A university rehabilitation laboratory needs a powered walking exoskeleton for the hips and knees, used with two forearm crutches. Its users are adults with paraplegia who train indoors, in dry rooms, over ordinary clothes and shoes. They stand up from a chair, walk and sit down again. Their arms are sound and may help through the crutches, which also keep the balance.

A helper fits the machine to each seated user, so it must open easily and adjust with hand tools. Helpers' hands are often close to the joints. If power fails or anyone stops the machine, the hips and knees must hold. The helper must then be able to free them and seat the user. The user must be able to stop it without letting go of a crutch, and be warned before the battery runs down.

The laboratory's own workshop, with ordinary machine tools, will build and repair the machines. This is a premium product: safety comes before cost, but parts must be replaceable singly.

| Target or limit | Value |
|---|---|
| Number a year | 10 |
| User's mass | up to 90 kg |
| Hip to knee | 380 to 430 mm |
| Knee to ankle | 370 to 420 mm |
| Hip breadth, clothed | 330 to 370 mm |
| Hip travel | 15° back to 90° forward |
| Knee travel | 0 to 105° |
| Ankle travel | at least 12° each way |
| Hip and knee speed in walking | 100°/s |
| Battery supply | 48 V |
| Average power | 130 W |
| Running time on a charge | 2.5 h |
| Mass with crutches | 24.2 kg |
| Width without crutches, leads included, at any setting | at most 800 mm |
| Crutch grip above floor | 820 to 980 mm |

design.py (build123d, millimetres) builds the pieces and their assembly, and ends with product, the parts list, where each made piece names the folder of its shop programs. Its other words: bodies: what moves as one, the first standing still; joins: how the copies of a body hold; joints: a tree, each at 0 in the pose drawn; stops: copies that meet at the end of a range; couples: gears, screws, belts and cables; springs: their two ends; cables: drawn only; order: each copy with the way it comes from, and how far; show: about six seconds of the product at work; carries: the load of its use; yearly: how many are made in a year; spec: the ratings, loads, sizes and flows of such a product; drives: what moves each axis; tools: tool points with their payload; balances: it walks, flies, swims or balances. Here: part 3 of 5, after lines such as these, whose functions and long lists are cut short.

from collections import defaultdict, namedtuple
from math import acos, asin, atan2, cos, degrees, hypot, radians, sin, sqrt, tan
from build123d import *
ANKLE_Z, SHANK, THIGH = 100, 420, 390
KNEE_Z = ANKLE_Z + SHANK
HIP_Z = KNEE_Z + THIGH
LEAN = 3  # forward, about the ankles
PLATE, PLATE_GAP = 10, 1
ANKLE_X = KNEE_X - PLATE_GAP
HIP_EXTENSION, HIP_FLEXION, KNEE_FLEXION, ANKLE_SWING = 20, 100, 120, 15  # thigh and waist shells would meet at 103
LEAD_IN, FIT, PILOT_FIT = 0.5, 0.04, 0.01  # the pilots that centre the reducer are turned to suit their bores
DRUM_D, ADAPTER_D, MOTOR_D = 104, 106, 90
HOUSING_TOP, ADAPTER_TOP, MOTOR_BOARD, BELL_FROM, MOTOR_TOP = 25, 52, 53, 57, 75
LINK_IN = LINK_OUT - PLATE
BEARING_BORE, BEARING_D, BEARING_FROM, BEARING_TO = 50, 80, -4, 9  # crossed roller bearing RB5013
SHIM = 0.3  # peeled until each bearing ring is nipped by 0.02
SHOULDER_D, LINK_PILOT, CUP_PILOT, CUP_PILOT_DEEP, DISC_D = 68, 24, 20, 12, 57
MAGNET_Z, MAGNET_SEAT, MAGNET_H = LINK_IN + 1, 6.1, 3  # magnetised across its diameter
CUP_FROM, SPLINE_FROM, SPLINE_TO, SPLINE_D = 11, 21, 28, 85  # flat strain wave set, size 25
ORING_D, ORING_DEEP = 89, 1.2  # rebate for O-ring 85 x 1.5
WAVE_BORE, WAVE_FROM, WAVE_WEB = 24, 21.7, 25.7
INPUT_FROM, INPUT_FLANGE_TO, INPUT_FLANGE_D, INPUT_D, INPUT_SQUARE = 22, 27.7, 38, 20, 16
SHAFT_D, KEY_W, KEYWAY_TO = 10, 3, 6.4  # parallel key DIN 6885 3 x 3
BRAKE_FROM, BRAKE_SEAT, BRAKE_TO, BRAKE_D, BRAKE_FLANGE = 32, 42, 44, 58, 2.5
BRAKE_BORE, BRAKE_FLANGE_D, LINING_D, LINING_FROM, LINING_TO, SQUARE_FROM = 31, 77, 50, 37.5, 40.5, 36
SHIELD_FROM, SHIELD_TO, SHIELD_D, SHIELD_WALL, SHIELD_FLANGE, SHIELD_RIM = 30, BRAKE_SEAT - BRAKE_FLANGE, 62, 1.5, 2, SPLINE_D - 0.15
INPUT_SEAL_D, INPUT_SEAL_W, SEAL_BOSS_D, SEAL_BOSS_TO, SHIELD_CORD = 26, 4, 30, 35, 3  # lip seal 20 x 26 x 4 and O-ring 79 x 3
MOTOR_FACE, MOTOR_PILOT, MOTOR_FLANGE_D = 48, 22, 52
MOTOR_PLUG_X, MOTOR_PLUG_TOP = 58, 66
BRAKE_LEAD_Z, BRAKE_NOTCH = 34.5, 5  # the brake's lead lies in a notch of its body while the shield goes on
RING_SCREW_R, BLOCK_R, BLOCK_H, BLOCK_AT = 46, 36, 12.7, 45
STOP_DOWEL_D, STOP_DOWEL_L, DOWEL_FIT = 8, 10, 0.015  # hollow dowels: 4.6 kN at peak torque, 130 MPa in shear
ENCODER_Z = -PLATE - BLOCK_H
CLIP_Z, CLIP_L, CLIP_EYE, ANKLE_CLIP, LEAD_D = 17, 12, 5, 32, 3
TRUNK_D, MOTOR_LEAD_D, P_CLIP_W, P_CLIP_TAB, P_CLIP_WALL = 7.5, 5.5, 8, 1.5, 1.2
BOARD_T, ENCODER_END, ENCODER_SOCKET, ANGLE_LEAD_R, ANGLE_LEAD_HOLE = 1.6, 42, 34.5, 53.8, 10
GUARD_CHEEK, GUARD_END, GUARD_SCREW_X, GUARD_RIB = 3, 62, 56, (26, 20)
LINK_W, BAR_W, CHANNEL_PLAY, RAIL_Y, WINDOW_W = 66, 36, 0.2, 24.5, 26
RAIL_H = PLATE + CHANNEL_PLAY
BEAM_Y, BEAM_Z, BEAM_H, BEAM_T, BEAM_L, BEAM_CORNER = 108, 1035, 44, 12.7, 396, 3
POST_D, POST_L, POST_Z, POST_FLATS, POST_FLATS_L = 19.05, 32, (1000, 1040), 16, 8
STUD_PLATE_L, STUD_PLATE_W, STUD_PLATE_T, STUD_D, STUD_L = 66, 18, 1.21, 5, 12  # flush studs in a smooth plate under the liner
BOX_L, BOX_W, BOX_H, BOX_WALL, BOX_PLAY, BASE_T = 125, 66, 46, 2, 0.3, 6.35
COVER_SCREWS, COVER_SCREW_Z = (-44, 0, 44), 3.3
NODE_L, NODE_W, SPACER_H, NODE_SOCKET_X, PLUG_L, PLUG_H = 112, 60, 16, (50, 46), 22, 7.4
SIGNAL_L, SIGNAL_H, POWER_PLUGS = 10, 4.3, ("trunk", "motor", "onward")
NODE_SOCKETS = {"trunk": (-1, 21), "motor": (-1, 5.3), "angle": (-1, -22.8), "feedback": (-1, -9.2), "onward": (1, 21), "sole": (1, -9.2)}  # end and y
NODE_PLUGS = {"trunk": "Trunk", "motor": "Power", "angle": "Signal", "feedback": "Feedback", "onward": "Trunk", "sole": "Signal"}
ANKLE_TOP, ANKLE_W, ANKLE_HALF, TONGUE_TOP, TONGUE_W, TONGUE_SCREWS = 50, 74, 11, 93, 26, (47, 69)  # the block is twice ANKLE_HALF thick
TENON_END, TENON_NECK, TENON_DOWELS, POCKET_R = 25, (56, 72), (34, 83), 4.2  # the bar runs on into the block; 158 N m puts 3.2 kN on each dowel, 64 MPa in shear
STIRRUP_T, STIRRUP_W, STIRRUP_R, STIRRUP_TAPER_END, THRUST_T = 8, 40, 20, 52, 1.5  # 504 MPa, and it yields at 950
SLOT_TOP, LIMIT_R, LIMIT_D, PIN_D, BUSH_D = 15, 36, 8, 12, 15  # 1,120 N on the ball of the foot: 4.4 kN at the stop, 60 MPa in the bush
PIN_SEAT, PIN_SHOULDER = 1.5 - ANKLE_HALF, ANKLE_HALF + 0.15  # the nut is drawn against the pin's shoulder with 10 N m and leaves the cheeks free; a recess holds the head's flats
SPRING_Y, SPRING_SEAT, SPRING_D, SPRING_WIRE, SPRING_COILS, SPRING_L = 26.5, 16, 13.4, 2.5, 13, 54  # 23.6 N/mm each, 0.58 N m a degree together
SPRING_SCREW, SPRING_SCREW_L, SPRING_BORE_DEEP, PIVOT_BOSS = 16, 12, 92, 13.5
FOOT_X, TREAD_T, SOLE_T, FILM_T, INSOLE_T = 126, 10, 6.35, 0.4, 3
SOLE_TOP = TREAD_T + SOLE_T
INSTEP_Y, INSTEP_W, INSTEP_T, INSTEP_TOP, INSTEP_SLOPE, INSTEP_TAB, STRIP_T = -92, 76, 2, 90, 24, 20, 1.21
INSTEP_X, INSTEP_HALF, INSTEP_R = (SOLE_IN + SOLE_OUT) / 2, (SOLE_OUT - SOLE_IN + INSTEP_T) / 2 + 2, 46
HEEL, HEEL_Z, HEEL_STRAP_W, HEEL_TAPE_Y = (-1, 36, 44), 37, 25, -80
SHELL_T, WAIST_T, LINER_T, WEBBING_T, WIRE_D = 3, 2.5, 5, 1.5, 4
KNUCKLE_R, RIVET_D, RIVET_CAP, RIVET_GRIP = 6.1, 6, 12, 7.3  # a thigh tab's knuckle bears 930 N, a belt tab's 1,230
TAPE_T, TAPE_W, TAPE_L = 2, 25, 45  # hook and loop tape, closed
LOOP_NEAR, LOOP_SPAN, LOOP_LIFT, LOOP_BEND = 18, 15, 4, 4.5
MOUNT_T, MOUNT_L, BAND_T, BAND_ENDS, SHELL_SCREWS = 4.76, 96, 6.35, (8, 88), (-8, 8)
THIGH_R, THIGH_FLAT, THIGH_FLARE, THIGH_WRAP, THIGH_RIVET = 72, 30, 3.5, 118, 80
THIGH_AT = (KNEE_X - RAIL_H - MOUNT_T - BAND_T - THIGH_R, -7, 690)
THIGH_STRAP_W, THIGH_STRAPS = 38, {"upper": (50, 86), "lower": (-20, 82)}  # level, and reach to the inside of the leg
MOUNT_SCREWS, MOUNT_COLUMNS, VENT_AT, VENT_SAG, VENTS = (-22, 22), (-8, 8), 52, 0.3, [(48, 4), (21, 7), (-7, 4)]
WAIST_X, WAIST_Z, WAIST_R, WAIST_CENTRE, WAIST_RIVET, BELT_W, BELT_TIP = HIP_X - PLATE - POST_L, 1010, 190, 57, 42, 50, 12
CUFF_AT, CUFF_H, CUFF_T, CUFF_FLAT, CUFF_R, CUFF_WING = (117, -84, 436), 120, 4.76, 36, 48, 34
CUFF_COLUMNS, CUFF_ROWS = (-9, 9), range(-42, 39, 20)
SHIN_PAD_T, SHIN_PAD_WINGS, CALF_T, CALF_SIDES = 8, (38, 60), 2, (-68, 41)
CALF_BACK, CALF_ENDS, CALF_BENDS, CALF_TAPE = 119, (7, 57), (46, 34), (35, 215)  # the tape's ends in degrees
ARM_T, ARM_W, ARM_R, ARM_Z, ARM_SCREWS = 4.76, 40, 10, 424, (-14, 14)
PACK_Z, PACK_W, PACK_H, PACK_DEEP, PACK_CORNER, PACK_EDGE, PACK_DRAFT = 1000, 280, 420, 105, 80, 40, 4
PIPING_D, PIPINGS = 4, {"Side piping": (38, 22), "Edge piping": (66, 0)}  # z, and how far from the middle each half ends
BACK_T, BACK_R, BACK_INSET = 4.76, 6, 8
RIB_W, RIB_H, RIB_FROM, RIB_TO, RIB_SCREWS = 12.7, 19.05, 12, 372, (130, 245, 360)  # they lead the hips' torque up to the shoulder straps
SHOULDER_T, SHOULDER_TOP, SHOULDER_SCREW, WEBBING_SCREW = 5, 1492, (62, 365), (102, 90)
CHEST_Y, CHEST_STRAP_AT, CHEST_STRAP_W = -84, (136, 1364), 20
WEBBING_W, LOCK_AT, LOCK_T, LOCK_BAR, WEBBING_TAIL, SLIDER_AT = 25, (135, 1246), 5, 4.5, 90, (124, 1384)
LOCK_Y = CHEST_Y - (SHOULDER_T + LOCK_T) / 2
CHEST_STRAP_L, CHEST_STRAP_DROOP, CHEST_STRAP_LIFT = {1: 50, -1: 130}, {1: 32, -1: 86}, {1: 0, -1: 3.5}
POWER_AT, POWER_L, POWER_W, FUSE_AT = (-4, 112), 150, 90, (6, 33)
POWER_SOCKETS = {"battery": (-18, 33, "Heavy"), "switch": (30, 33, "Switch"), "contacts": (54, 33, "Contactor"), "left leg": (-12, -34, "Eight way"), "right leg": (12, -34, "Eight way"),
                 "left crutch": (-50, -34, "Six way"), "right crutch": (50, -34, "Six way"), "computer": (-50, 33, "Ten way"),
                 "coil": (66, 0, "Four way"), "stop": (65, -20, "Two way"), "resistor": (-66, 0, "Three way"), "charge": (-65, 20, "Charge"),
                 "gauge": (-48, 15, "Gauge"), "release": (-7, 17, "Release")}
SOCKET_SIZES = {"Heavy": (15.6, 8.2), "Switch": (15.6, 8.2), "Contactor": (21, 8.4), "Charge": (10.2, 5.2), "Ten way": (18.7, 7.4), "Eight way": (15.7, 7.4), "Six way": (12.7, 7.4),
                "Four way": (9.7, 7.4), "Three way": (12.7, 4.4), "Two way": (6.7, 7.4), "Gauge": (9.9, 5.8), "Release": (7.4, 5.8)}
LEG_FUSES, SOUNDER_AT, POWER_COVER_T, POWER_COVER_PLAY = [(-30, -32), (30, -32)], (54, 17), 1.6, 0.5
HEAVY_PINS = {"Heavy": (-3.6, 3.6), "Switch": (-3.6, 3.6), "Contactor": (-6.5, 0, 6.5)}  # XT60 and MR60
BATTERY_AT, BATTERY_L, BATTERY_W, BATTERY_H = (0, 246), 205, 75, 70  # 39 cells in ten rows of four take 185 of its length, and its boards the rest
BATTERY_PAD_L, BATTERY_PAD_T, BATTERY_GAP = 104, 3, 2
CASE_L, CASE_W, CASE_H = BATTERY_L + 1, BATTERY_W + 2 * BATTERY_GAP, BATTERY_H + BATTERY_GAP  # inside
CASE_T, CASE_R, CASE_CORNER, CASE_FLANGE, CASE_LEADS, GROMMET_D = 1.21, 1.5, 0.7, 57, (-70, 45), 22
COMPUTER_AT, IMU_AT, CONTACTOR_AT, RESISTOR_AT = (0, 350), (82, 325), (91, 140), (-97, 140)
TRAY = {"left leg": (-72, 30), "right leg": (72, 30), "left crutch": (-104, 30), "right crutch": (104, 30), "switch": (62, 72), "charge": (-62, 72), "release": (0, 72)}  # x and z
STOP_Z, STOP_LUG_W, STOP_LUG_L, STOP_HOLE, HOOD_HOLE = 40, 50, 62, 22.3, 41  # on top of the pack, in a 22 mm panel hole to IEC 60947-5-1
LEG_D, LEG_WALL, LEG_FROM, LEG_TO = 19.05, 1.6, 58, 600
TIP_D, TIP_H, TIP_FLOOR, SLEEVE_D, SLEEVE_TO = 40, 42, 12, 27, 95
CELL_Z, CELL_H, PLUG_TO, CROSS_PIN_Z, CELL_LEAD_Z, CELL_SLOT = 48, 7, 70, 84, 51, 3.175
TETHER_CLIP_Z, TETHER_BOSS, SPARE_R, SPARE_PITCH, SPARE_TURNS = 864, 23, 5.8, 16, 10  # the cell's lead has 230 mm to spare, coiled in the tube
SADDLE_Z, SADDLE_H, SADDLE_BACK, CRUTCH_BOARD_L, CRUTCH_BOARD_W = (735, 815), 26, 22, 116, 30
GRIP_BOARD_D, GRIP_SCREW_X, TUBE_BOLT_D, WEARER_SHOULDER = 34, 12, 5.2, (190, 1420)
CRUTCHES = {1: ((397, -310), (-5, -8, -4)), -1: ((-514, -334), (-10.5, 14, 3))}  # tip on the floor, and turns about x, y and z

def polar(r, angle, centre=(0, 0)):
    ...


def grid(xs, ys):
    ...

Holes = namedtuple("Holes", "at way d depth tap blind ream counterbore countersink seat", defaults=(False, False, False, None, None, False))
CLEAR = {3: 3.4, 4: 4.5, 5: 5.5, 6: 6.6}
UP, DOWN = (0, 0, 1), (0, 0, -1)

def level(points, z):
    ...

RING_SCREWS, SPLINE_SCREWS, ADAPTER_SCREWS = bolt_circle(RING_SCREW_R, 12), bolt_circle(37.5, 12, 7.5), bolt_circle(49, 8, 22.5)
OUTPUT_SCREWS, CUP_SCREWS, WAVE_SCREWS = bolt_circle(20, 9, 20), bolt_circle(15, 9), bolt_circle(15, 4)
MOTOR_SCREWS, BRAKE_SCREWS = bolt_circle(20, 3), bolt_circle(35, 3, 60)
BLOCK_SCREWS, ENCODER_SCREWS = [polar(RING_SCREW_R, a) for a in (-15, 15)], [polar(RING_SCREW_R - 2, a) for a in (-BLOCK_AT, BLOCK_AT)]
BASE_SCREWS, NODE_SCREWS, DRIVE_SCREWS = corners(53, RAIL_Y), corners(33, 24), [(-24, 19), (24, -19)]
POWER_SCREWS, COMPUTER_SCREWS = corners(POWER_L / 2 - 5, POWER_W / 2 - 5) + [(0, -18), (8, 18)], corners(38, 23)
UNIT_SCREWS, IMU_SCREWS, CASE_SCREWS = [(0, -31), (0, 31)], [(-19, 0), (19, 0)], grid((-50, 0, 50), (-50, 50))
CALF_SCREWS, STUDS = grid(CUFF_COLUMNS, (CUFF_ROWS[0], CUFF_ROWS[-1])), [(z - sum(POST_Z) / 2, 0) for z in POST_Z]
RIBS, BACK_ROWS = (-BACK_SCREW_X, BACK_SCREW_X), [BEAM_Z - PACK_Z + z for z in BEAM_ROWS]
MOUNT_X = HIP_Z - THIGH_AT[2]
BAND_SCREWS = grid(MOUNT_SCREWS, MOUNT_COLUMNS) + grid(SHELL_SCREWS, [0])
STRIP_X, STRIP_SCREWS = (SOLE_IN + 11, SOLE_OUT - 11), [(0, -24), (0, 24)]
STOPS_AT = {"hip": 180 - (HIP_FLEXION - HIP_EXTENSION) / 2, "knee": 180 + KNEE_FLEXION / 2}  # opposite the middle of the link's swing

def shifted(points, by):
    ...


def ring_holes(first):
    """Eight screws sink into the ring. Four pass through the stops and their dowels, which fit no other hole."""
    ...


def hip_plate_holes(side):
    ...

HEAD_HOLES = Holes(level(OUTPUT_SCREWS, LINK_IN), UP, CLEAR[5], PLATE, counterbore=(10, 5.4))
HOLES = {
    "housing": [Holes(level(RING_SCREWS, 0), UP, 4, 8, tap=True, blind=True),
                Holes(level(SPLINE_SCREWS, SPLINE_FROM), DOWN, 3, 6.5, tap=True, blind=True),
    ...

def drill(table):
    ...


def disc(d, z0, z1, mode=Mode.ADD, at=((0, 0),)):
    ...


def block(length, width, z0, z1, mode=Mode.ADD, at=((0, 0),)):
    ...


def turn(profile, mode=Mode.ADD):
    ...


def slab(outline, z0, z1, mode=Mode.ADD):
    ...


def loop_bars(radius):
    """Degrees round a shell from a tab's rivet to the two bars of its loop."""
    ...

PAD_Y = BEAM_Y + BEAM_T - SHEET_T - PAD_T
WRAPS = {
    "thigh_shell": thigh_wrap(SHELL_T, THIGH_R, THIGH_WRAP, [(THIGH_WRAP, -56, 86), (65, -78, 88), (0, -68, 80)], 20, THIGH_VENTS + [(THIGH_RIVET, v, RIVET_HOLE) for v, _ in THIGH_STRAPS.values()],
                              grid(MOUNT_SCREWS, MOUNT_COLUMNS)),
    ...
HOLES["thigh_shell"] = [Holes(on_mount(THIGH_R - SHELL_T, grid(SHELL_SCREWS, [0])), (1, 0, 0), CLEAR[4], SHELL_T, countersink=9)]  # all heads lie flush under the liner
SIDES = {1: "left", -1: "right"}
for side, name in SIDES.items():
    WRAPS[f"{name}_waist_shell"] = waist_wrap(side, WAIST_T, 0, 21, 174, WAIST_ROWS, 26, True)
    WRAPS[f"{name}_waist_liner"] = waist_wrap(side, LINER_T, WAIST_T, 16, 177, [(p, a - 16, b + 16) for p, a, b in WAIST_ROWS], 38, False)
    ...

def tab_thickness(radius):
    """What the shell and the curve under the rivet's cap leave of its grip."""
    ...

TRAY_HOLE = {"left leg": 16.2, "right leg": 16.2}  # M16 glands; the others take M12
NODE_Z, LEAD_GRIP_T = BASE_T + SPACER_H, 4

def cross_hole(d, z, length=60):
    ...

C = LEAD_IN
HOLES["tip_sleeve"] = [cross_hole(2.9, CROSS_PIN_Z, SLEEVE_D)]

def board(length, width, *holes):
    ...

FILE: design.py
def make_power_board():
    pins = [(x + aside, y) for x, y, kind in POWER_SOCKETS.values() for aside in HEAVY_PINS.get(kind, ())]
    return board(POWER_L, POWER_W, (3.2, POWER_SCREWS), (4.5, pins), (2.4, [FUSE_AT]), (1.8, shifted(grid((-2.5, 2.5), [0]), POWER_SOCKETS["charge"])))


CRUTCH_SCREWS = [(s * (SADDLE_Z[1] - SADDLE_Z[0]) / 2, 0) for s in SIDES]
GRIP_SCREWS = [(s * GRIP_SCREW_X, 0) for s in SIDES]


def make_crutch_board():
    return board(CRUTCH_BOARD_L, CRUTCH_BOARD_W, (2.4, CRUTCH_SCREWS))


def make_grip_board():
    with BuildPart() as piece:
        disc(GRIP_BOARD_D, 0, BOARD_T)
        disc(2.4, 0, BOARD_T, Mode.SUBTRACT, GRIP_SCREWS)
    return piece.part


# Bought units, to catalogue sizes
def revolved(profile):
    with BuildPart() as piece:
        turn(profile)
    return piece.part


def ring(bore, d, z0, z1):
    return revolved([(bore, z0), (d, z0), (d, z1), (bore, z1)])


def bearing_ring(seat, race):
    middle = (BEARING_FROM + BEARING_TO) / 2
    return revolved([(seat, BEARING_FROM, 0.6), (race, BEARING_FROM), (race, middle - 3), (race + 6, middle), (race, middle + 3), (race, BEARING_TO), (seat, BEARING_TO, 0.6)])


def make_circular_spline():
    with BuildPart() as piece:
        turn([(63.6, SPLINE_FROM), (SPLINE_D - PILOT_FIT, SPLINE_FROM, C), (SPLINE_D - PILOT_FIT, SPLINE_TO, 0.3), (63.6, SPLINE_TO)])
        disc(CLEAR[3], SPLINE_FROM, SPLINE_TO, Mode.SUBTRACT, SPLINE_SCREWS)
    return piece.part


CUP_BOSS = CUP_FROM + 3


def make_flexspline():
    with BuildPart() as piece:
        turn([(CUP_PILOT, CUP_FROM, C), (40, CUP_FROM), (40, CUP_FROM + 1), (62.6, CUP_FROM + 1), (62.6, SPLINE_FROM), (63.4, SPLINE_FROM), (63.4, SPLINE_TO), (61.5, SPLINE_TO),
              (61.5, CUP_FROM + 1.6), (40, CUP_FROM + 1.6), (40, CUP_BOSS), (CUP_PILOT, CUP_BOSS)])
        disc(CLEAR[5], CUP_FROM, CUP_BOSS, Mode.SUBTRACT, CUP_SCREWS)
    return piece.part


WAVE_THREADS = [Holes(level(WAVE_SCREWS, WAVE_WEB), DOWN, 3, WAVE_WEB - WAVE_FROM, tap=True)]
MOTOR_THREADS = [Holes(level(MOTOR_SCREWS, MOTOR_FACE), UP, 4, 8, tap=True)]


def make_wave_generator():
    with BuildPart() as piece:
        turn([(WAVE_BORE, WAVE_FROM), (61.4, WAVE_FROM, C), (61.4, SPLINE_TO), (41, SPLINE_TO), (41, WAVE_WEB), (WAVE_BORE, WAVE_WEB, C)])
        drill(WAVE_THREADS)
    return piece.part


def make_motor_stator():
    board_top = MOTOR_BOARD + BOARD_T
    with BuildPart() as piece:
        turn([(12.1, MOTOR_FACE - 3), (MOTOR_PILOT - PILOT_FIT, MOTOR_FACE - 3, 0.3), (MOTOR_PILOT - PILOT_FIT, MOTOR_FACE), (MOTOR_FLANGE_D, MOTOR_FACE), (MOTOR_FLANGE_D, MOTOR_BOARD), (MOTOR_D, MOTOR_BOARD),
              (MOTOR_D, board_top), (78, board_top), (78, MOTOR_TOP - 5), (24, MOTOR_TOP - 5), (24, MOTOR_TOP - 3.6), (12.1, MOTOR_TOP - 3.6)])
        block(26, 30, MOTOR_BOARD, board_top, at=[(MOTOR_PLUG_X - 5, 0)])
        block(10, 12, board_top, MOTOR_PLUG_TOP, at=[(MOTOR_PLUG_X, -7), (MOTOR_PLUG_X, 7)])
        drill(MOTOR_THREADS)
    return piece.part

def make_motor_rotor():
    end, top = INPUT_FROM + 0.3, MOTOR_TOP
    with BuildPart() as piece:
        turn([(4, end), (SHAFT_D - 0.01, end, 0.3), (SHAFT_D - 0.01, BRAKE_TO), (12, BRAKE_TO), (12, top - 3.5), (80, top - 3.5), (80, BELL_FROM), (MOTOR_D, BELL_FROM), (MOTOR_D, top - 7), (MOTOR_D - 1, top - 6.5), (MOTOR_D, top - 6),
              (MOTOR_D, top, 1.5), (68, top), (64, top - 1.5), (28, top - 1.5), (26, top), (10, top), (10, top - 1), (0, top - 1), (0, end + 11), (4, end + 11)])
        block(3, KEY_W - 0.02, end + 2, BRAKE_TO - 3, at=[(KEYWAY_TO - 1.7, 0)])
    return piece.part


def make_brake():
    body, top, room = BRAKE_D - 0.1, BRAKE_TO - 0.3, (LINING_TO + 0.1, LINING_FROM - 0.1)
    with BuildPart() as piece:
        turn([(BRAKE_BORE, BRAKE_FROM), (body, BRAKE_FROM), (body, SHIELD_TO), (BRAKE_FLANGE_D, SHIELD_TO), (BRAKE_FLANGE_D, BRAKE_SEAT), (body, BRAKE_SEAT), (body, top, C), (BRAKE_BORE, top),
              (BRAKE_BORE, room[0]), (LINING_D + 1, room[0]), (LINING_D + 1, room[1]), (BRAKE_BORE, room[1])])
        block(2 * BRAKE_NOTCH, 8, BRAKE_FROM, BRAKE_LEAD_Z + 2, Mode.SUBTRACT, [(BRAKE_D / 2, 0)])
        disc(CLEAR[3], SHIELD_TO, BRAKE_SEAT, Mode.SUBTRACT, BRAKE_SCREWS)
    return piece.part


def make_brake_disc():
    with BuildPart() as piece:
        disc(LINING_D, LINING_FROM, LINING_TO)
        block(INPUT_SQUARE + 0.1, INPUT_SQUARE + 0.1, BRAKE_FROM, BRAKE_TO, Mode.SUBTRACT)
    return piece.part


def oring(bore, cord):
    with BuildPart() as piece:
        Torus((bore + cord) / 2, cord / 2)
    return piece.part


def flanged_unit(base, body, height, hole, holes):
    with BuildPart() as piece:
        block(*base, 0, 2)
        block(*body, 2, height)
        disc(hole, 0, 2, Mode.SUBTRACT, holes)
    return piece.part


def make_battery():
    with BuildPart() as piece:
        block(BATTERY_L, BATTERY_W, 0, BATTERY_H)
        fillet(piece.edges().filter_by(Axis.X), 6)
    return piece.part


def make_battery_pad():
    with BuildPart() as piece:
        block(BATTERY_PAD_L, BATTERY_H - 14, 0, BATTERY_PAD_T)
    return piece.part


def make_computer():
    with BuildPart() as piece:
        add(board(86, 55, (3.2, COMPUTER_SCREWS)))
        block(16, 16, BOARD_T, 4)
        block(58, 5, BOARD_T, 10, at=[(0, -24), (0, 24)])
        block(16, 16, BOARD_T, 14, at=[(-35, 0), (35, 0)])
    return piece.part


def connector(length, width, height):
    """A header with its keyed plug pushed home; the lead leaves along +x."""
    with BuildPart() as piece:
        block(length * 0.45, width, 0, height, at=[(length * 0.225, 0)])
        block(length, width - 2, 0.4, height - 0.4, at=[(length / 2, 0)])
        block(length / 2, 3, 1, height + 1.2, at=[(length / 2, 0)])
    return piece.part


def upright_connector(kind):
    length, width = SOCKET_SIZES[kind]
    with BuildPart() as piece:
        block(length, width, 0, 10)
        block(length - 2, width - 1, 10, PLUG_L)
    return piece.part


def hexagon(across_flats, z0, z1, mode=Mode.ADD):
    with BuildSketch(mode=Mode.PRIVATE) as outline:
        RegularPolygon(across_flats / 2, 6, major_radius=False)
    slab(outline.sketch, z0, z1, mode)


def nut(d, across_flats, height, collar=0):
    with BuildPart() as piece:
        hexagon(across_flats, 0, height)
        if collar:
            disc(across_flats - 1, height, collar)
        disc(d, 0, height + collar, Mode.SUBTRACT)
    return piece.part


def make_spacer():
    with BuildPart() as piece:
        hexagon(5.5, 0, SPACER_H)
        disc(3, -5, 0)
        disc(3, SPACER_H - 7, SPACER_H, Mode.SUBTRACT)
    return piece.part


def gland(d, bore):
    with BuildPart() as piece:
        hexagon(d + 3, 0, 3.5)
        turn([(0, -12), (d, -12), (d, 5.5), (d + 4.7, 5.5), (d + 4.7, 16), (d, 22), (0, 22)])
        disc(bore, -12, 22, Mode.SUBTRACT)
    return piece.part


def make_main_switch():
    with BuildPart() as piece:
        block(30, 18, -24, 0)
        turn([(0, 0), (12, 0), (12, 11), (4, 11), (6, 28, 1), (0, 28)])
    return piece.part


def buckle_half(prongs):
    """Its bar lies on the strap's end."""
    with BuildPart() as piece:
        with BuildSketch():
            with Locations((10, 0)):
                RectangleRounded(32, CHEST_STRAP_W + 6, 4)
            with Locations((2, 0)):
                Rectangle(3, CHEST_STRAP_W, mode=Mode.SUBTRACT)
            with Locations(grid([19], (-5.5, 5.5) if prongs else (-12, 12))):
                SlotOverall(20 if prongs else 10, 6, mode=Mode.SUBTRACT)
        extrude(amount=5 if prongs else 8)
    return piece.part


def make_cable_clip():
    with BuildPart() as piece:
        block(CLIP_L, LEAD_D + 2.5, 0, CLIP_EYE + LEAD_D)
        fillet(piece.edges().group_by(Axis.Z)[-1].filter_by(Axis.X), 2)
        drill([cross_hole(LEAD_D, CLIP_EYE)])
    return piece.part


def make_rivet():
    return revolved([(3, -RIVET_GRIP - 1.2), (RIVET_CAP, -RIVET_GRIP - 1.2, 0.8), (RIVET_CAP, -RIVET_GRIP), (RIVET_D, -RIVET_GRIP), (RIVET_D, 0), (RIVET_CAP, 0), (RIVET_CAP, 1.2, 0.8), (3, 1.2)])


def make_tape_patch():
    with BuildPart() as piece:
        block(TAPE_L, TAPE_W, 0, TAPE_T)
    return piece.part


def make_ladder_lock():
    """Its origin is the middle bar, round which the webbing turns; y runs up the strap."""
    with BuildPart() as piece:
        with BuildSketch():
            with Locations((0, 4)):
                RectangleRounded(WEBBING_W + 8, 48, 5)
            for y, height in ((-1, 18), (14, 3)):
                with Locations((0, y)):
                    Rectangle(WEBBING_W + 1, height, mode=Mode.SUBTRACT)
        extrude(amount=LOCK_T / 2, both=True)
        Cylinder(LOCK_BAR / 2, WEBBING_W + 2, rotation=(0, 90, 0))
    return piece.part


def make_strap_slider():
    with BuildPart() as piece:
        with BuildSketch():
            RectangleRounded(WEBBING_W + 6, 17, 3)
            with Locations(grid([0], (-3.5, 3.5))):
                Rectangle(WEBBING_W, 4, mode=Mode.SUBTRACT)
        extrude(amount=3.5)
    return piece.part


def p_clip(d, reach, height):
    """Its tab lies on z = 0 round the screw; the lead runs along x, at y = reach and that height."""
    with BuildPart() as piece:
        block(P_CLIP_W, abs(reach) + 3, 0, P_CLIP_TAB, at=[(0, (reach - 3 * reach / abs(reach)) / 2)])
        with Locations((0, reach, height)):
            Cylinder(d / 2 + P_CLIP_WALL, P_CLIP_W, rotation=(0, 90, 0))
            Cylinder(d / 2, P_CLIP_W, rotation=(0, 90, 0), mode=Mode.SUBTRACT)
        disc(3.2 if d > LEAD_D else 2.4, 0, P_CLIP_TAB, Mode.SUBTRACT)
    return piece.part


def cap_screw(d, length):
    head, key = {3: (5.5, 2.5), 4: (7, 3), 5: (8.5, 4), 6: (10, 5)}[d]
    with BuildPart() as piece:
        turn([(0, -length), (d, -length, d / 10), (d, 0), (head, 0), (head, d, d / 12), (0, d)])
        hexagon(key, 0.45 * d, d, Mode.SUBTRACT)
    return piece.part


def button_screw(d, length):
    head, key = {3: (5.7, 2), 4: (7.6, 2.5), 5: (9.5, 3), 6: (10.5, 4)}[d]
    with BuildPart() as piece:
        with BuildSketch(Plane.XZ):
            with BuildLine():
                shank = Polyline((0.4 * d, 0.55 * d), (0, 0.55 * d), (0, -length), (d / 2, -length), (d / 2, 0), (head / 2, 0), (head / 2, 0.08 * d))
                RadiusArc(shank @ 0, shank @ 1, 0.7 * head)
            make_face()
        revolve()
        hexagon(key, 0.2 * d, d, Mode.SUBTRACT)
    return piece.part


def sunk_screw(d, length):
    with BuildPart() as piece:
        turn([(0, -length), (d, -length, d / 10), (d, -0.62 * d), (2.24 * d, 0), (0, 0)])
        hexagon(d / 2 + 0.5, -0.44 * d, 0, Mode.SUBTRACT)
    return piece.part


def set_screw(d, length):
    with BuildPart() as piece:
        turn([(0, -length), (d, -length, min(d / 10, 0.6)), (d, 0), (0, 0)])
        hexagon(d / 2, -0.39 * d, 0, Mode.SUBTRACT)
    return piece.part


def dowel(d, length):
    return revolved([(0, 0), (d, 0, d / 10), (d, length, d / 10), (0, length)])


def make_stop_dowel():
    d, half = STOP_DOWEL_D + DOWEL_FIT, STOP_DOWEL_L / 2
    return revolved([(4.3, -half), (d, -half, C), (d, half, C), (4.3, half)])


def make_ankle_spring():
    return ring(SPRING_D - 2 * SPRING_WIRE, SPRING_D, 0, SPRING_L)


def make_toe_lift_spring():
    return make_ankle_spring()


def lip_seal(bore, d, width):
    """Its back stands on z = 0, and its lip looks up, toward the grease."""
    return revolved([(d, 0), (d, width), (d - 2, width), (d - 2, 1.5), (bore + 3, 1.5), (bore + 2, width - 1), (bore - 0.3, width - 1), (bore + 1, 0)])


def make_servo_drive():
    return flanged_unit((55, 46), (41, 46), SPACER_H, CLEAR[3], DRIVE_SCREWS)


def make_inertial_sensor():
    return flanged_unit((46, 28), (28, 28), 14, CLEAR[3], IMU_SCREWS)


def make_contactor():
    return flanged_unit((34, 72), (34, 48), 42, CLEAR[4], UNIT_SCREWS)


def make_brake_resistor():
    return flanged_unit((20, 72), (16, 50), 16, CLEAR[4], UNIT_SCREWS)


def make_stop_button():
    return revolved([(0, -32), (20, -32), (20, -12), (22, -12), (22, 0), (29, 0), (29, 8), (18, 8), (18, 14), (40, 14), (40, 24, 4), (0, 24)])


def make_charge_socket():
    return revolved([(0, -15), (8, -15), (8, -11), (12, -11), (12, 0), (15, 0), (15, 2), (12, 2), (12, 7), (9.5, 7), (9.5, -2), (0, -2)])


def make_release_button():
    """Its head lies below the bezel, so that only a fingertip presses it."""
    return revolved([(0, -20), (10, -20), (10, -12), (12, -12), (12, 0), (16, 0), (16, 3, 1), (10, 3), (10, 2.5), (0, 2.5)])


def make_grommet():
    lip, rim, bore = 1.5, GROMMET_D + 5, GROMMET_D - 4
    return revolved([(bore, -lip), (rim, -lip), (rim, 0), (GROMMET_D + 0.3, 0), (GROMMET_D + 0.3, CASE_T), (rim, CASE_T), (rim, CASE_T + lip), (bore, CASE_T + lip)])


def make_flush_stud():
    return revolved([(0, 0), (STUD_D, 0), (STUD_D, STUD_L, 0.6), (0, STUD_L)])


def make_load_cell():
    return revolved([(0, 0), (19, 0, 0.6), (19, CELL_H - 1), (5, CELL_H - 1), (5, CELL_H), (0, CELL_H)])


def make_rubber_tip():
    return revolved([(0, 0), (TIP_D, 0, 3), (TIP_D, 12), (33, 22), (SLEEVE_D + 2, TIP_H, 1), (LEG_D - 0.4, TIP_H), (LEG_D - 0.4, TIP_FLOOR), (0, TIP_FLOOR)])


def make_tapping_screw():
    return revolved([(0, -6.5), (2.2, -4.7), (2.2, 0), (4.2, 0), (4.2, 1.8, 0.7), (0, 1.8)])


# Where each copy sits, what it moves with, and when it goes in
places, bodies, joins, order = defaultdict(list), defaultdict(list, pelvis=[]), [], []
joints, couples, drives, stops, springs, cables = [], [], [], [], [], []
TRUNK = Pos(0, 0, ANKLE_Z) * Rot(LEAN, 0, 0) * Pos(0, 0, -ANKLE_Z)
BACK = TRUNK * Plane((0, BEAM_Y + BEAM_T + BACK_T, PACK_Z), (-1, 0, 0), (0, 1, 0)).location
WAIST = TRUNK * Pos(0, 0, WAIST_Z)
OVER = Rot(180, 0, 0)


def spot(frame, *point):
    return [round(v, 3) for v in (frame * Pos(*point)).position]


def heading(frame, way):
    return [round(v, 6) for v in ((frame * Pos(*way)).position - frame.position).normalized()]


def leg_frame(side, x, z):
    """On a joint's axis: x down the leg, z outward."""
    return TRUNK * Plane((side * x, 0, z), DOWN, (side, 0, 0)).location


def copy(name, body, place):
    places[name].append(place)
    bodies[body].append(f"{name}-{len(places[name])}")
    return bodies[body][-1]


def step(steps, copies, frame, way=UP, travel=60):
    steps.append({"put": copies, "from": heading(frame, way), "travel": travel} if any("put" in s for s in steps) else {"put": copies})
    return copies


def put(steps, name, body, place, way=UP, travel=60):
    return step(steps, [copy(name, body, place)], place, way, travel)[0]


def fasten(steps, name, body, frame, points, way=UP, travel=40):
    """Screws, nuts or washers that bear at these points and come from that way."""
    return step(steps, [copy(name, body, frame * Plane(p, z_dir=way).location) for p in points], frame, way, travel)


def screw_down(steps, name, body, frame, holes):
    seat = Vector(holes.way) * (holes.counterbore[1] if holes.counterbore else 0)
    return fasten(steps, name, body, frame, [Vector(p) + seat for p in holes.at], tuple(-Vector(holes.way)))


def mount(steps, name, group, frame, way=UP, travel=80):
    steps.append({"group": name, "steps": group})
    step(steps, ["@" + name], frame, way, travel)


def mount_from_front(name, group, side, inward):
    order.extend([{"group": name, "steps": group}, {"put": ["@" + name], "path": [[-side * inward, 0, 0], [0, -250, 0]]}])


def thread_on(steps, name, body, place):
    steps.append({"put": [copy(name, body, place)], "in_place": "threaded"})
    return bodies[body][-1]


def close_strap(name, body, place, tape_name, tape):
    strap = thread_on(order, name, body, place)
    joins.append([thread_on(order, tape_name, body, tape), strap, "sew"])


def fit_wire_seal(steps, body, frame, at, way, wall):
    joins.append([put(steps, "Wire seal", body, frame * Plane(at, z_dir=way).location, travel=15), wall, "press"])


def cable(d, *through, finish="black rubber"):
    """Each point is (body, frame, place, direction)."""
    cables.append({"d": d, "finish": finish, "through": [[body, spot(frame, *at), heading(frame, way)] for body, frame, at, way in through]})


def fit_joint(side, kind, frame, upper, lower, carrier, link_name):
    """An actuator on the ring of the upper link, the lower link on its output, the stops and the angle encoder."""
    name = f"{SIDES[side]} {kind}"
    rotor = name + " rotor"
    fixed = frame * Rot(0, 0, side * STOPS_AT[kind])
    motor = fixed * Rot(0, 0, -side * (135 if kind == "hip" else STOPS_AT[kind]))  # the plugs point down
    case = fixed if kind == "hip" else motor

    gear = []
    housing = put(gear, "Housing", upper, case)
    put(gear, "Outer shim", upper, frame * Pos(0, 0, BEARING_TO), DOWN)
    _, inner = step(gear, [copy("Bearing outer ring", upper, frame), copy("Bearing inner ring", lower, frame)], frame, DOWN)
    put(gear, "Inner shim", lower, frame * Pos(0, 0, BEARING_FROM - SHIM), DOWN)
    hub = put(gear, "Output hub", lower, frame, DOWN)
    magnet = put(gear, "Magnet", lower, frame * Pos(0, 0, MAGNET_Z), DOWN)
    put(gear, "Clamp disc", lower, frame)
    cup = put(gear, "Flexspline", lower, frame)
    fasten(gear, "Cap screw M5x12", lower, frame, level(CUP_SCREWS, CUP_BOSS))
    put(gear, "Circular spline", upper, case)
    fasten(gear, "Cap screw M3x12", upper, case, level(SPLINE_SCREWS, SPLINE_TO))
    put(gear, "O ring", upper, frame * Pos(0, 0, HOUSING_TOP + ORING_DEEP / 2))

    wave, cover, drive = [], [], []
    generator = put(wave, "Wave generator", rotor, motor)
    put(wave, "Input hub", rotor, motor)
    screw_down(wave, "Button screw M3x6", rotor, motor, HOLES["input_hub"][0])
    adapter = put(drive, "Motor adapter", upper, motor)
    fit_wire_seal(drive, upper, motor, (ADAPTER_D / 2 - 2, 0, BRAKE_LEAD_Z), (1, 0, 0), adapter)
    stator, bell = step(drive, [copy("Motor stator", upper, motor), copy("Motor rotor", rotor, motor)], motor)
    screw_down(drive, "Sunk screw M4x10", upper, motor, HOLES["motor_adapter"][1])
    step(drive, [copy("Brake", upper, motor), copy("Brake disc", rotor, motor)], motor, DOWN)
    put(drive, "Shield O ring", upper, motor * Pos(0, 0, BRAKE_SEAT - BRAKE_FLANGE / 2), DOWN)
    shield = put(cover, "Brake shield", upper, motor)
    joins.append([put(cover, "Input seal", upper, motor * Pos(0, 0, SHIELD_FROM + INPUT_SEAL_W) * OVER), shield, "press"])
    fit_wire_seal(cover, upper, motor, (SHIELD_D / 2, 0, BRAKE_LEAD_Z), (1, 0, 0), shield)
    mount(drive, name + " brake shield", cover, motor, DOWN)
    fasten(drive, "Cap screw M3x12", upper, motor, level(BRAKE_SCREWS, SHIELD_TO - SHIELD_FLANGE), DOWN)
    mount(drive, name + " wave generator", wave, motor, DOWN)
    put(drive, "Wide washer M4", rotor, motor * Pos(0, 0, INPUT_FROM) * OVER)
    put(drive, "Button screw M4x10", rotor, motor * Pos(0, 0, INPUT_FROM - 1) * OVER)
    mount(gear, name + " motor", drive, motor)
    screw_down(gear, "Cap screw M3x25", upper, motor, HOLES["motor_adapter"][0])

    mount(order, name + " actuator", gear, frame)
    sunk, stopped, _ = ring_holes(0)
    screw_down(order, "Cap screw M4x12", upper, fixed, sunk)
    seal = put(order, "Lip seal", upper, frame * Pos(0, 0, -PLATE), DOWN)
    joins.extend([sleeve, carrier, "press"] for sleeve in fasten(order, "Stop dowel", upper, fixed, stopped.at, DOWN))
    blocks = []
    for s in (side, -side):
        blocks.append(put(order, "Stop block", upper, fixed * Rot(0, 0, s * BLOCK_AT), DOWN))
        screw_down(order, "Cap screw M4x25", upper, fixed * Rot(0, 0, s * BLOCK_AT), HOLES["stop_block"][0])
    link = put(order, link_name, lower, frame, DOWN)
    screw_down(order, "Cap screw M5x12", lower, frame, HEAD_HOLES)
    encoder = []
    sensor = put(encoder, "Encoder board", upper, fixed * Pos(0, 0, ENCODER_Z - BOARD_T))
    socket = put(encoder, "Signal connector", upper, fixed * Pos(ENCODER_SOCKET, 0, ENCODER_Z))
    mount(order, name + " encoder", encoder, frame, DOWN, 40)
    fasten(order, "Button screw M3x8", upper, fixed, level(ENCODER_SCREWS, ENCODER_Z - BOARD_T), DOWN)
    put(order, "Encoder guard", lower, frame, DOWN, 40)
    for s in SIDES:
        fasten(order, "Button screw M3x8", lower, frame, [(GUARD_SCREW_X, s * (LINK_W / 2 + GUARD_CHEEK), LINK_IN + PLATE / 2)], (0, s, 0), 15)
    clip = put(order, "Cable clip", upper, fixed * Plane((DRUM_D / 2, 0, CLIP_Z), UP, (1, 0, 0)).location, travel=15)

    joins.extend([[clip, housing, "glue"], [inner, hub, "press"], [magnet, hub, "glue"], [seal, carrier, "press"], [socket, sensor, "solder"]])
    swing = [-HIP_EXTENSION, HIP_FLEXION] if kind == "hip" else [0, KNEE_FLEXION]
    axis = [-1 if kind == "hip" else 1, 0, 0]  # flexion counts up
    joints.append({"name": name, "type": "hinge", "on": upper, "moves": lower, "at": spot(frame, 0, 0, 0), "axis": axis, "range": swing})
    joints.append({"name": rotor, "type": "hinge", "on": upper, "moves": rotor, "at": spot(frame, 0, 0, BELL_FROM), "axis": axis})
    couples.append({"follows": rotor, "drive": name, "ratio": -100, "between": [generator, cup], "unit": True})
    # 0.53 N m x 100 x 0.72 rated; 7 A gives the reducer's repeated peak, and the drive is limited to it; 2,120 rpm unloaded; the brake holds 120 N m
    drives.append({"joint": name, "by": [stator, bell], "rated": 38, "peak": 110, "speed": 127, "brake": True})
    stops.extend({"joint": name, "at": end, "between": [link, stop]} for end, stop in zip(swing, blocks[::-1] if kind == "hip" else blocks))
    return fixed, motor


def fit_box(name, body, frame, lead_ends, posts):
    put(order, "Box base", body, frame)
    screw_down(order, "Sunk screw M4x12", body, frame, HOLES["box_base"][0])
    fasten(order, "Spacer", body, frame, level(NODE_SCREWS + posts, BASE_T))
    node = []
    card = put(node, "Node board", body, frame * Pos(0, 0, NODE_Z))
    sockets = [copy(NODE_PLUGS[use] + " connector", body, frame * Pos(end * NODE_SOCKET_X[use in POWER_PLUGS], y, NODE_Z + BOARD_T) * Rot(0, 0, 90 - 90 * end)) for use, (end, y) in NODE_SOCKETS.items()]
    step(node, sockets, frame)
    servo = put(node, "Servo drive", body, frame * Pos(0, 0, BASE_T), DOWN)
    mount(order, name + " node", node, frame)
    fasten(order, "Cap screw M3x8", body, frame, level(DRIVE_SCREWS, BASE_T + 2))
    fasten(order, "Button screw M3x6", body, frame, level(NODE_SCREWS, NODE_Z + BOARD_T))
    for post in posts:
        clips = ["Trunk clip", "Motor lead clip"] if post[0] < 0 else ["Trunk clip"]
        for k, part in enumerate([*clips, "Button screw M3x8"]):
            put(order, part, body, frame * Pos(*post, NODE_Z + k * P_CLIP_TAB), travel=30)
    cover = put(order, "Box cover", body, frame)
    for end in lead_ends:
        joins.append([put(order, "Lead grip", body, frame * Plane.YZ.offset(end * (BOX_L + LEAD_GRIP_T) / 2).location, (0, 1, 0), 30), cover, "glue"])
    for s in SIDES:
        fasten(order, "Button screw M3x8", body, frame, [(x, s * BOX_W / 2, COVER_SCREW_Z) for x in COVER_SCREWS], (0, s, 0), 15)
    joins.extend([part, card, "solder"] for part in (servo, *sockets))


def fit_loop(steps, tab_name, loop_name, body, frame, radius):
    """A tab riveted to a shell, with its loop; the frame's z is the shell's normal and x points along the strap."""
    near, far = loop_bars(radius)
    seat = frame * Pos(0, 0, -radius) * Rot(0, near, 0) * Pos(0, 0, radius + LOOP_LIFT) * Rot(0, (far - near) / 2, 0)
    loop = put(steps, loop_name, body, seat, travel=20)
    tab = put(steps, tab_name, body, frame, (sin(radians(near)), 0, cos(radians(near))), 20)
    put(steps, "Rivet", body, frame * Pos(0, 0, tab_thickness(radius)), travel=20)
    joins.append([loop, tab, "linked"])  # tab and shell together form the eye


def on_shell(centre, radius, angle, height, toward):
    return Plane((*polar(radius, angle, centre), height), (*polar(toward, angle + 90), 0), (*polar(1, angle), 0)).location


def fit_thigh_shell(side, body, hip):
    plate = hip * Pos(MOUNT_X, 0, LINK_IN - RAIL_H - MOUNT_T) * Rot(0, 0, 90 - 90 * side)
    put(order, "Shell mount", body, plate, DOWN)
    screw_down(order, "Sunk screw M4x12", body, plate, HOLES["shell_mount"][0])
    upright = TRUNK * Pos(side * THIGH_AT[0], *THIGH_AT[1:]) * Rot(0, 0, 90 - 90 * side)
    front, rear, group = upright * Rot(THIGH_FLARE, 0, 0), upright * Rot(-THIGH_FLARE, 0, 0), []
    shell = put(group, "Thigh shell", body, front)
    put(group, f"{SIDES[side].capitalize()} thigh band", body, front, (1, side, 0))
    vent = (rear if side > 0 else front) * on_shell((0, side * THIGH_FLAT / 2), THIGH_R - SHELL_T, side * VENT_AT, VENTS[1][0], 1)
    fasten(group, "Sunk screw M5x8", body, vent, [(0, 0, 0)], DOWN, 20)
    for name, (height, _) in THIGH_STRAPS.items():
        for colour, frame, s in (("Black", front, -1), ("White", rear, 1)):
            fit_loop(group, f"{colour} strap tab", "Strap loop", body, frame * on_shell((0, s * THIGH_FLAT / 2), THIGH_R, s * THIGH_RIVET, height, s), THIGH_R)
        straps.append((f"{name.capitalize()} thigh strap", body, rear, f"{name.capitalize()} thigh tape", rear))
    mount_from_front(SIDES[side] + " thigh shell", group, side, 20)
    bolted, clamped = BAND_SCREWS[:-len(SHELL_SCREWS)], BAND_SCREWS[-len(SHELL_SCREWS):]
    for name, lift, points in (("Wide washer M4", 0, bolted), ("Button screw M4x12", 1, bolted), ("Sunk screw M4x14", SHELL_T, clamped)):
        fasten(order, name, body, upright, [(THIGH_R - lift, y, z) for z, y in points], (-1, 0, 0), 20)
    joins.append([put(order, "Thigh liner", body, front, UP, 220), shell, "glue"])


def fit_waist_shell(side, hip):
    name, frame, group, studded = SIDES[side].capitalize(), WAIST, [], []
    shell = put(group, f"{name} waist shell", "pelvis", frame)
    fit_loop(group, "White belt tab" if side > 0 else "Black belt tab", "Belt loop", "pelvis", frame * on_shell((0, WAIST_CENTRE), WAIST_R, side * WAIST_RIVET - 90, 0, -side), WAIST_R)
    inside = hip * Pos(HIP_Z - sum(POST_Z) / 2, 0, -PLATE - POST_L - WAIST_T - STUD_PLATE_T)
    plate = put(studded, "Stud plate", "pelvis", inside)
    joins.extend([put(studded, "Flush stud", "pelvis", inside * Pos(*at), DOWN, 20), plate, "press"] for at in STUDS)
    mount(group, SIDES[side] + " stud plate", studded, inside, DOWN, 30)
    for z in POST_Z:
        put(group, "Waist post", "pelvis", hip * Pos(HIP_Z - z, 0, -PLATE) * OVER, DOWN, 30)
    joins.append([put(group, f"{name} waist liner", "pelvis", frame, (-side, 0, 0), 170), shell, "sew"])
    mount_from_front(SIDES[side] + " waist shell", group, side, 5)
    screw_down(order, "Button screw M5x25", "pelvis", hip, hip_plate_holes(side)[1])


def fit_cuff(side, body, knee):
    shin, flipped = TRUNK * Pos(side * CUFF_AT[0], *CUFF_AT[1:]), Rot(0, 90 - 90 * side, 0)
    arm, clamp = shin * Pos(0, 0, ARM_Z - CUFF_AT[2]) * flipped, shin * Plane.XZ.offset(-CUFF_T - CALF_T).location
    put(order, "Cuff arm", body, arm, (-1, 0, 0), 30)
    fasten(order, "Button screw M5x12", body, knee, [(KNEE_Z - ARM_Z, y, LINK_IN - ARM_T) for y in ARM_SCREWS], DOWN)
    put(order, "Shin cuff", body, shin, (-side, 1, 0), 40)
    fasten(order, "Button screw M4x10", body, arm, [(x, -ARM_T, z) for x, z in grid(CUFF_COLUMNS, (-10, 10))], (0, -1, 0))
    close_strap(f"{SIDES[side].capitalize()} calf strap", body, shin, "Calf tape", shin * Pos(0, 0, sum(CALF_ENDS) / 2) * flipped)
    plate = put(order, "Calf plate", body, clamp, DOWN, 30)
    screw_down(order, "Sunk screw M4x10", body, clamp, HOLES["calf_plate"][0])
    joins.append([put(order, "Shin pad", body, shin * flipped, (0, 1, 0), 30), plate, "glue"])

def fit_foot(side, shank):
    name, foot = SIDES[side], SIDES[side] + " foot"
    ankle, sole = leg_frame(side, ANKLE_X, ANKLE_Z), Pos(side * FOOT_X, 0, 0)
    flipped, group = Rot(0, 90 - 90 * side, 0), []
    plate = put(group, f"{name.capitalize()} foot plate", foot, sole)
    arch = sole * Pos(side * INSTEP_X, INSTEP_Y, 0) * Rot(90, 0, 0)
    strap = thread_on(group, "Instep strap" if side > 0 else "Right instep strap", foot, arch)
    tape = put(group, "Instep tape", foot, arch * Pos(WRAPS["instep_strap"].point(4.5, 0)) * Rot(INSTEP_SLOPE, 0, 0), (0, 1, 0))
    flap = thread_on(group, "Instep flap" if side > 0 else "Right instep flap", foot, arch)
    patch = put(group, "Tape patch", foot, sole * Plane((side * (INSTEP_X - INSTEP_HALF - INSTEP_T / 2), HEEL_TAPE_Y, HEEL_Z), (0, 1, 0), (-side, 0, 0)).location, travel=20)
    heel = thread_on(group, "Heel strap", foot, sole * Pos(0, 0, HEEL_Z) * flipped)
    joins.extend([[tape, strap, "sew"], [patch, strap, "sew"], [heel, flap, "sew"]])
    for x in STRIP_X:
        strip = sole * Pos(side * x, INSTEP_Y, TREAD_T - INSTEP_T - STRIP_T)
        put(group, "Strap strip", foot, strip, DOWN)
        fasten(group, "Button screw M4x10", foot, strip, level(STRIP_SCREWS, 0), DOWN)
    stirrup = put(group, "Stirrup" if side > 0 else "Right stirrup", foot, Plane((side * ANKLE_X, 0, ANKLE_Z), (side, 0, 0), (0, -side, 0)).location, (0, -1, 0), 130)
    bush = put(group, "Ankle bush", foot, ankle, DOWN, 20)
    screw_down(group, "Sunk screw M5x12", foot, sole, HOLES[f"{name}_foot_plate"][0])
    tread = put(group, "Tread", foot, sole * Pos(0, 0, TREAD_T / 2) * flipped, (0, 0, -side))
    film = copy("Sole sensor" if side > 0 else "Right sole sensor", foot, sole * Pos(0, 0, SOLE_TOP))
    insole = copy("Insole", foot, sole * Pos(0, 0, SOLE_TOP + INSOLE_T / 2) * flipped)
    group.extend({"put": [layer], "path": [[0, 0, 8], [0, 300, 0]]} for layer in (film, insole))
    for s in SIDES:
        put(group, "Thrust washer", foot, ankle * Rot(90 - 90 * s, 0, 0) * Pos(0, 0, STIRRUP_T / 2), travel=20)
    housing = put(group, "Ankle block", shank, ankle, (-1, 0, 0))
    put(group, "Ankle pin", shank, ankle, DOWN, 40)
    put(group, "Washer M8", shank, ankle * Pos(0, 0, PIN_SHOULDER))
    put(group, "Lock nut M8", shank, ankle * Pos(0, 0, PIN_SHOULDER + 1.6))
    limit = put(group, "Limit pin", shank, ankle * Pos(LIMIT_R, 0, -PLATE))
    for y in (-SPRING_Y, SPRING_Y):
        seat = SPRING_SEAT / cos(radians(LEAN)) + (side * y - SPRING_D / 2) * tan(radians(LEAN))
        spring = put(group, "Toe lift spring" if side * y > 0 else "Ankle spring", shank, ankle * Plane((seat, y, 0), z_dir=(-1, 0, 0)).location)
        fasten(group, "Spring screw", shank, ankle, [(seat - SPRING_L - SPRING_SCREW_L, y, 0)], (-1, 0, 0))
        springs.append({"copy": spring, "from": [shank, spot(ankle, seat - SPRING_L, y, 0)], "to": [foot, spot(ankle, seat, y, 0)]})
    clip = put(group, "Cable clip", shank, ankle * Plane((-ANKLE_CLIP, side * ANKLE_W / 2, 0), (1, 0, 0), (0, side, 0)).location, travel=15)
    joins.extend([put(group, "Dowel", shank, ankle * Pos(-x, 0, -PLATE)), housing, "press"] for x in TENON_DOWELS)
    put(group, "Shank bar", shank, ankle, DOWN, 30)
    screw_down(group, "Cap screw M6x20", shank, ankle, HOLES["ankle_block"][0])
    mount(order, foot, group, ankle, (1, 0, 0), 140)
    joins.extend([[bush, stirrup, "press"], [limit, housing, "press"], [clip, housing, "glue"], *[[layer, plate, "glue"] for layer in (tread, film, insole)]])
    swing = [-ANKLE_SWING - LEAN, ANKLE_SWING - LEAN]
    joints.append({"name": name + " ankle", "type": "hinge", "on": shank, "moves": foot, "at": spot(ankle, 0, 0, 0), "axis": [-1, 0, 0], "range": swing, "after": {name + " hip": 40, name + " knee": 70}})
    stops.extend({"joint": name + " ankle", "at": end, "between": [stirrup, limit]} for end in swing)


def tray_frame(name):
    """On the underside of the tray, z downward."""
    return BACK * Pos(TRAY[name][0], 0, TRAY[name][1]) * Rot(90, 0, 0)


POWER = BACK * Pos(*POWER_AT, SPACER_H)
STOP = BACK * Pos(0, PACK_H - BACK_INSET, STOP_Z) * Rot(-90, 0, 0)
PANEL_PARTS = {"charge": ("Charge socket", "Socket nut"), "release": ("Release button", "Switch nut")}


def fit_pack():
    group, body = [], "pelvis"
    plate = put(group, "Back plate", body, BACK)
    for x in RIBS:
        put(group, "Back rib", body, BACK * Pos(x, 0))
    screw_down(group, "Sunk screw M4x12", body, BACK, HOLES["back_plate"][1])
    for name in TRAY:
        outside, inside = tray_frame(name), tray_frame(name) * Pos(0, 0, -BACK_T)
        if name == "switch":
            put(group, "Main switch", body, inside, DOWN)
            put(group, "Switch nut", body, outside)
        else:
            part, its_nut = PANEL_PARTS.get(name, ("Trunk gland", "Trunk gland nut") if name in TRAY_HOLE else ("Gland", "Gland nut"))
            put(group, part, body, outside)
            put(group, its_nut, body, inside * OVER, travel=45)
    put(group, "Stop button", body, STOP)
    put(group, "Stop button nut", body, STOP * Pos(0, 0, -BACK_T) * OVER, travel=45)
    posts, power = shifted(POWER_SCREWS, POWER_AT) + shifted(COMPUTER_SCREWS, COMPUTER_AT), []
    fasten(group, "Spacer", body, BACK, level(posts, 0))
    card = put(power, "Power board", body, POWER)
    sockets = step(power, [copy(kind + " connector", body, POWER * Pos(x, y, BOARD_T)) for x, y, kind in POWER_SOCKETS.values()], BACK)
    joins.extend([socket, card, "solder"] for socket in sockets)
    mount(group, "power unit", power, BACK)
    put(group, "Computer", body, BACK * Pos(*COMPUTER_AT, SPACER_H))
    fasten(group, "Button screw M3x6", body, BACK, level(posts[4:], SPACER_H + BOARD_T))
    fasten(group, "Spacer", body, POWER, level(POWER_SCREWS[:4], BOARD_T))
    put(group, "Power cover", body, POWER)
    fasten(group, "Button screw M3x6", body, POWER, level(POWER_SCREWS[:4], BOARD_T + SPACER_H + POWER_COVER_T))
    for name, at, holes, screw in (("Contactor", CONTACTOR_AT, UNIT_SCREWS, "M4x6"), ("Brake resistor", RESISTOR_AT, UNIT_SCREWS, "M4x6"), ("Inertial sensor", IMU_AT, IMU_SCREWS, "M3x6")):
        put(group, name, body, BACK * Pos(*at))
        fasten(group, "Button screw " + screw, body, BACK * Pos(*at), level(holes, 2))
    cell, case, squeeze = BACK * Pos(*BATTERY_AT), [], BATTERY_PAD_T - BATTERY_GAP
    battery = put(group, "Battery", body, cell)
    for face in (Pos(0, 0, BATTERY_H - squeeze), *[Pos(0, s * (BATTERY_W / 2 - squeeze), BATTERY_H / 2) * Rot(-90 * s, 0, 0) for s in SIDES]):
        joins.append([put(group, "Battery pad", body, cell * face, travel=15), battery, "glue"])
    shell = put(case, "Battery case", body, cell)
    joins.append([put(case, "Grommet", body, cell * Pos(CASE_LEADS[0], -CASE_W / 2, CASE_LEADS[1]) * Rot(90, 0, 0), travel=15), shell, "press"])
    mount(group, "battery case", case, cell, travel=90)
    fasten(group, "Button screw M4x6", body, cell, level(CASE_SCREWS, CASE_T), travel=90)
    joins.append([put(group, "Back sheet", body, BACK, DOWN, 30), plate, "glue"])
    mount(order, "back unit", group, BACK)
    fasten(order, "Cap screw M6x35", body, BACK, level(grid(RIBS, BACK_ROWS), RIB_H))
    pad = put(order, "Back pad", body, BACK, DOWN, 30)
    zipper = put(order, "Zip", body, BACK, (0, 1, 0), PACK_H + 30)
    hood = put(order, "Pack hood", body, BACK, (0, 1, 0), PACK_H + 30)
    joins.extend([[zipper, pad, "sew"], [hood, zipper, "sew"]])
    for seam, (z, _) in PIPINGS.items():
        joins.extend([put(order, seam, body, BACK * Pos(0, 0, z) * Rot(0, 90 - 90 * s, 0), (0, 0, s), 100), hood, "sew"] for s in SIDES)


def fit_harness(side):
    name, frame = SIDES[side].capitalize(), TRUNK * Plane.YZ.location
    strap = put(order, f"{name} shoulder strap", "pelvis", frame, (0, 1, 0), 200)
    lock = put(order, "Ladder lock", "pelvis", TRUNK * Pos(side * LOCK_AT[0], LOCK_Y, LOCK_AT[1]) * Rot(90, 0, 0))
    slider = put(order, "Strap slider", "pelvis", TRUNK * Pos(side * SLIDER_AT[0], CHEST_Y - SHOULDER_T / 2, SLIDER_AT[1]) * Rot(90, 0, 0))
    webbing = thread_on(order, f"{name} pack webbing", "pelvis", frame)
    for (x, z), t, screw in ((SHOULDER_SCREW, SHOULDER_T, "Button screw M4x16"), (WEBBING_SCREW, WEBBING_T, "Button screw M4x12")):
        fasten(order, "Wide washer M4", "pelvis", TRUNK, [(side * x, PAD_Y - t, PACK_Z + z)], (0, -1, 0), 10)
        fasten(order, screw, "pelvis", TRUNK, [(side * x, PAD_Y - t - 1, PACK_Z + z)], (0, -1, 0), 28)
    joins.extend([[lock, strap, "sew"], [slider, strap, "sew"], [strap, "Back pad-1", "sew"], [webbing, "Back pad-1", "sew"]])
    return strap


def fit_chest_strap(side, strap):
    chest = TRUNK * Plane((side * CHEST_STRAP_AT[0], CHEST_Y - SHOULDER_T / 2, CHEST_STRAP_AT[1]), (-side, 0, 0), (0, -1, 0)).location * Rot(0, 0, side * CHEST_STRAP_DROOP[side]) * Rot(0, -CHEST_STRAP_LIFT[side], 0)
    half = put(order, f"{SIDES[side].capitalize()} chest strap", "pelvis", chest)
    buckle = put(order, "Buckle body" if side > 0 else "Buckle tongue", "pelvis", chest * Pos(CHEST_STRAP_L[side], 0, WEBBING_T))
    joins.extend([[half, strap, "sew"], [buckle, half, "sew"]])


def crutch_frame(side):
    tip, turns = CRUTCHES[side]
    tilt = acos(heading(Rot(*turns), UP)[2])
    return Pos(*tip, (TIP_D / 2 - 3) * sin(tilt)) * Rot(*turns)


CRUTCH_BOARD = Plane((0, SADDLE_BACK, sum(SADDLE_Z) / 2), UP, (0, 1, 0)).location
TETHER_CLIP = Plane((0, TETHER_BOSS, TETHER_CLIP_Z), UP, (0, 1, 0)).location
TETHER_EYE = SADDLE_BACK + BOARD_T + SIGNAL_H / 2 - TETHER_BOSS
CRUTCH_SOCKET_X, CRUTCH_SOCKETS = 51, {"pack": (1, 7.5), "grip": (1, -7), "cell": (-1, 0)}
CRUTCH_PLUGS = {"pack": "Signal", "grip": "Feedback", "cell": "Cell"}  # six, eight and four ways, so that none fits a wrong socket
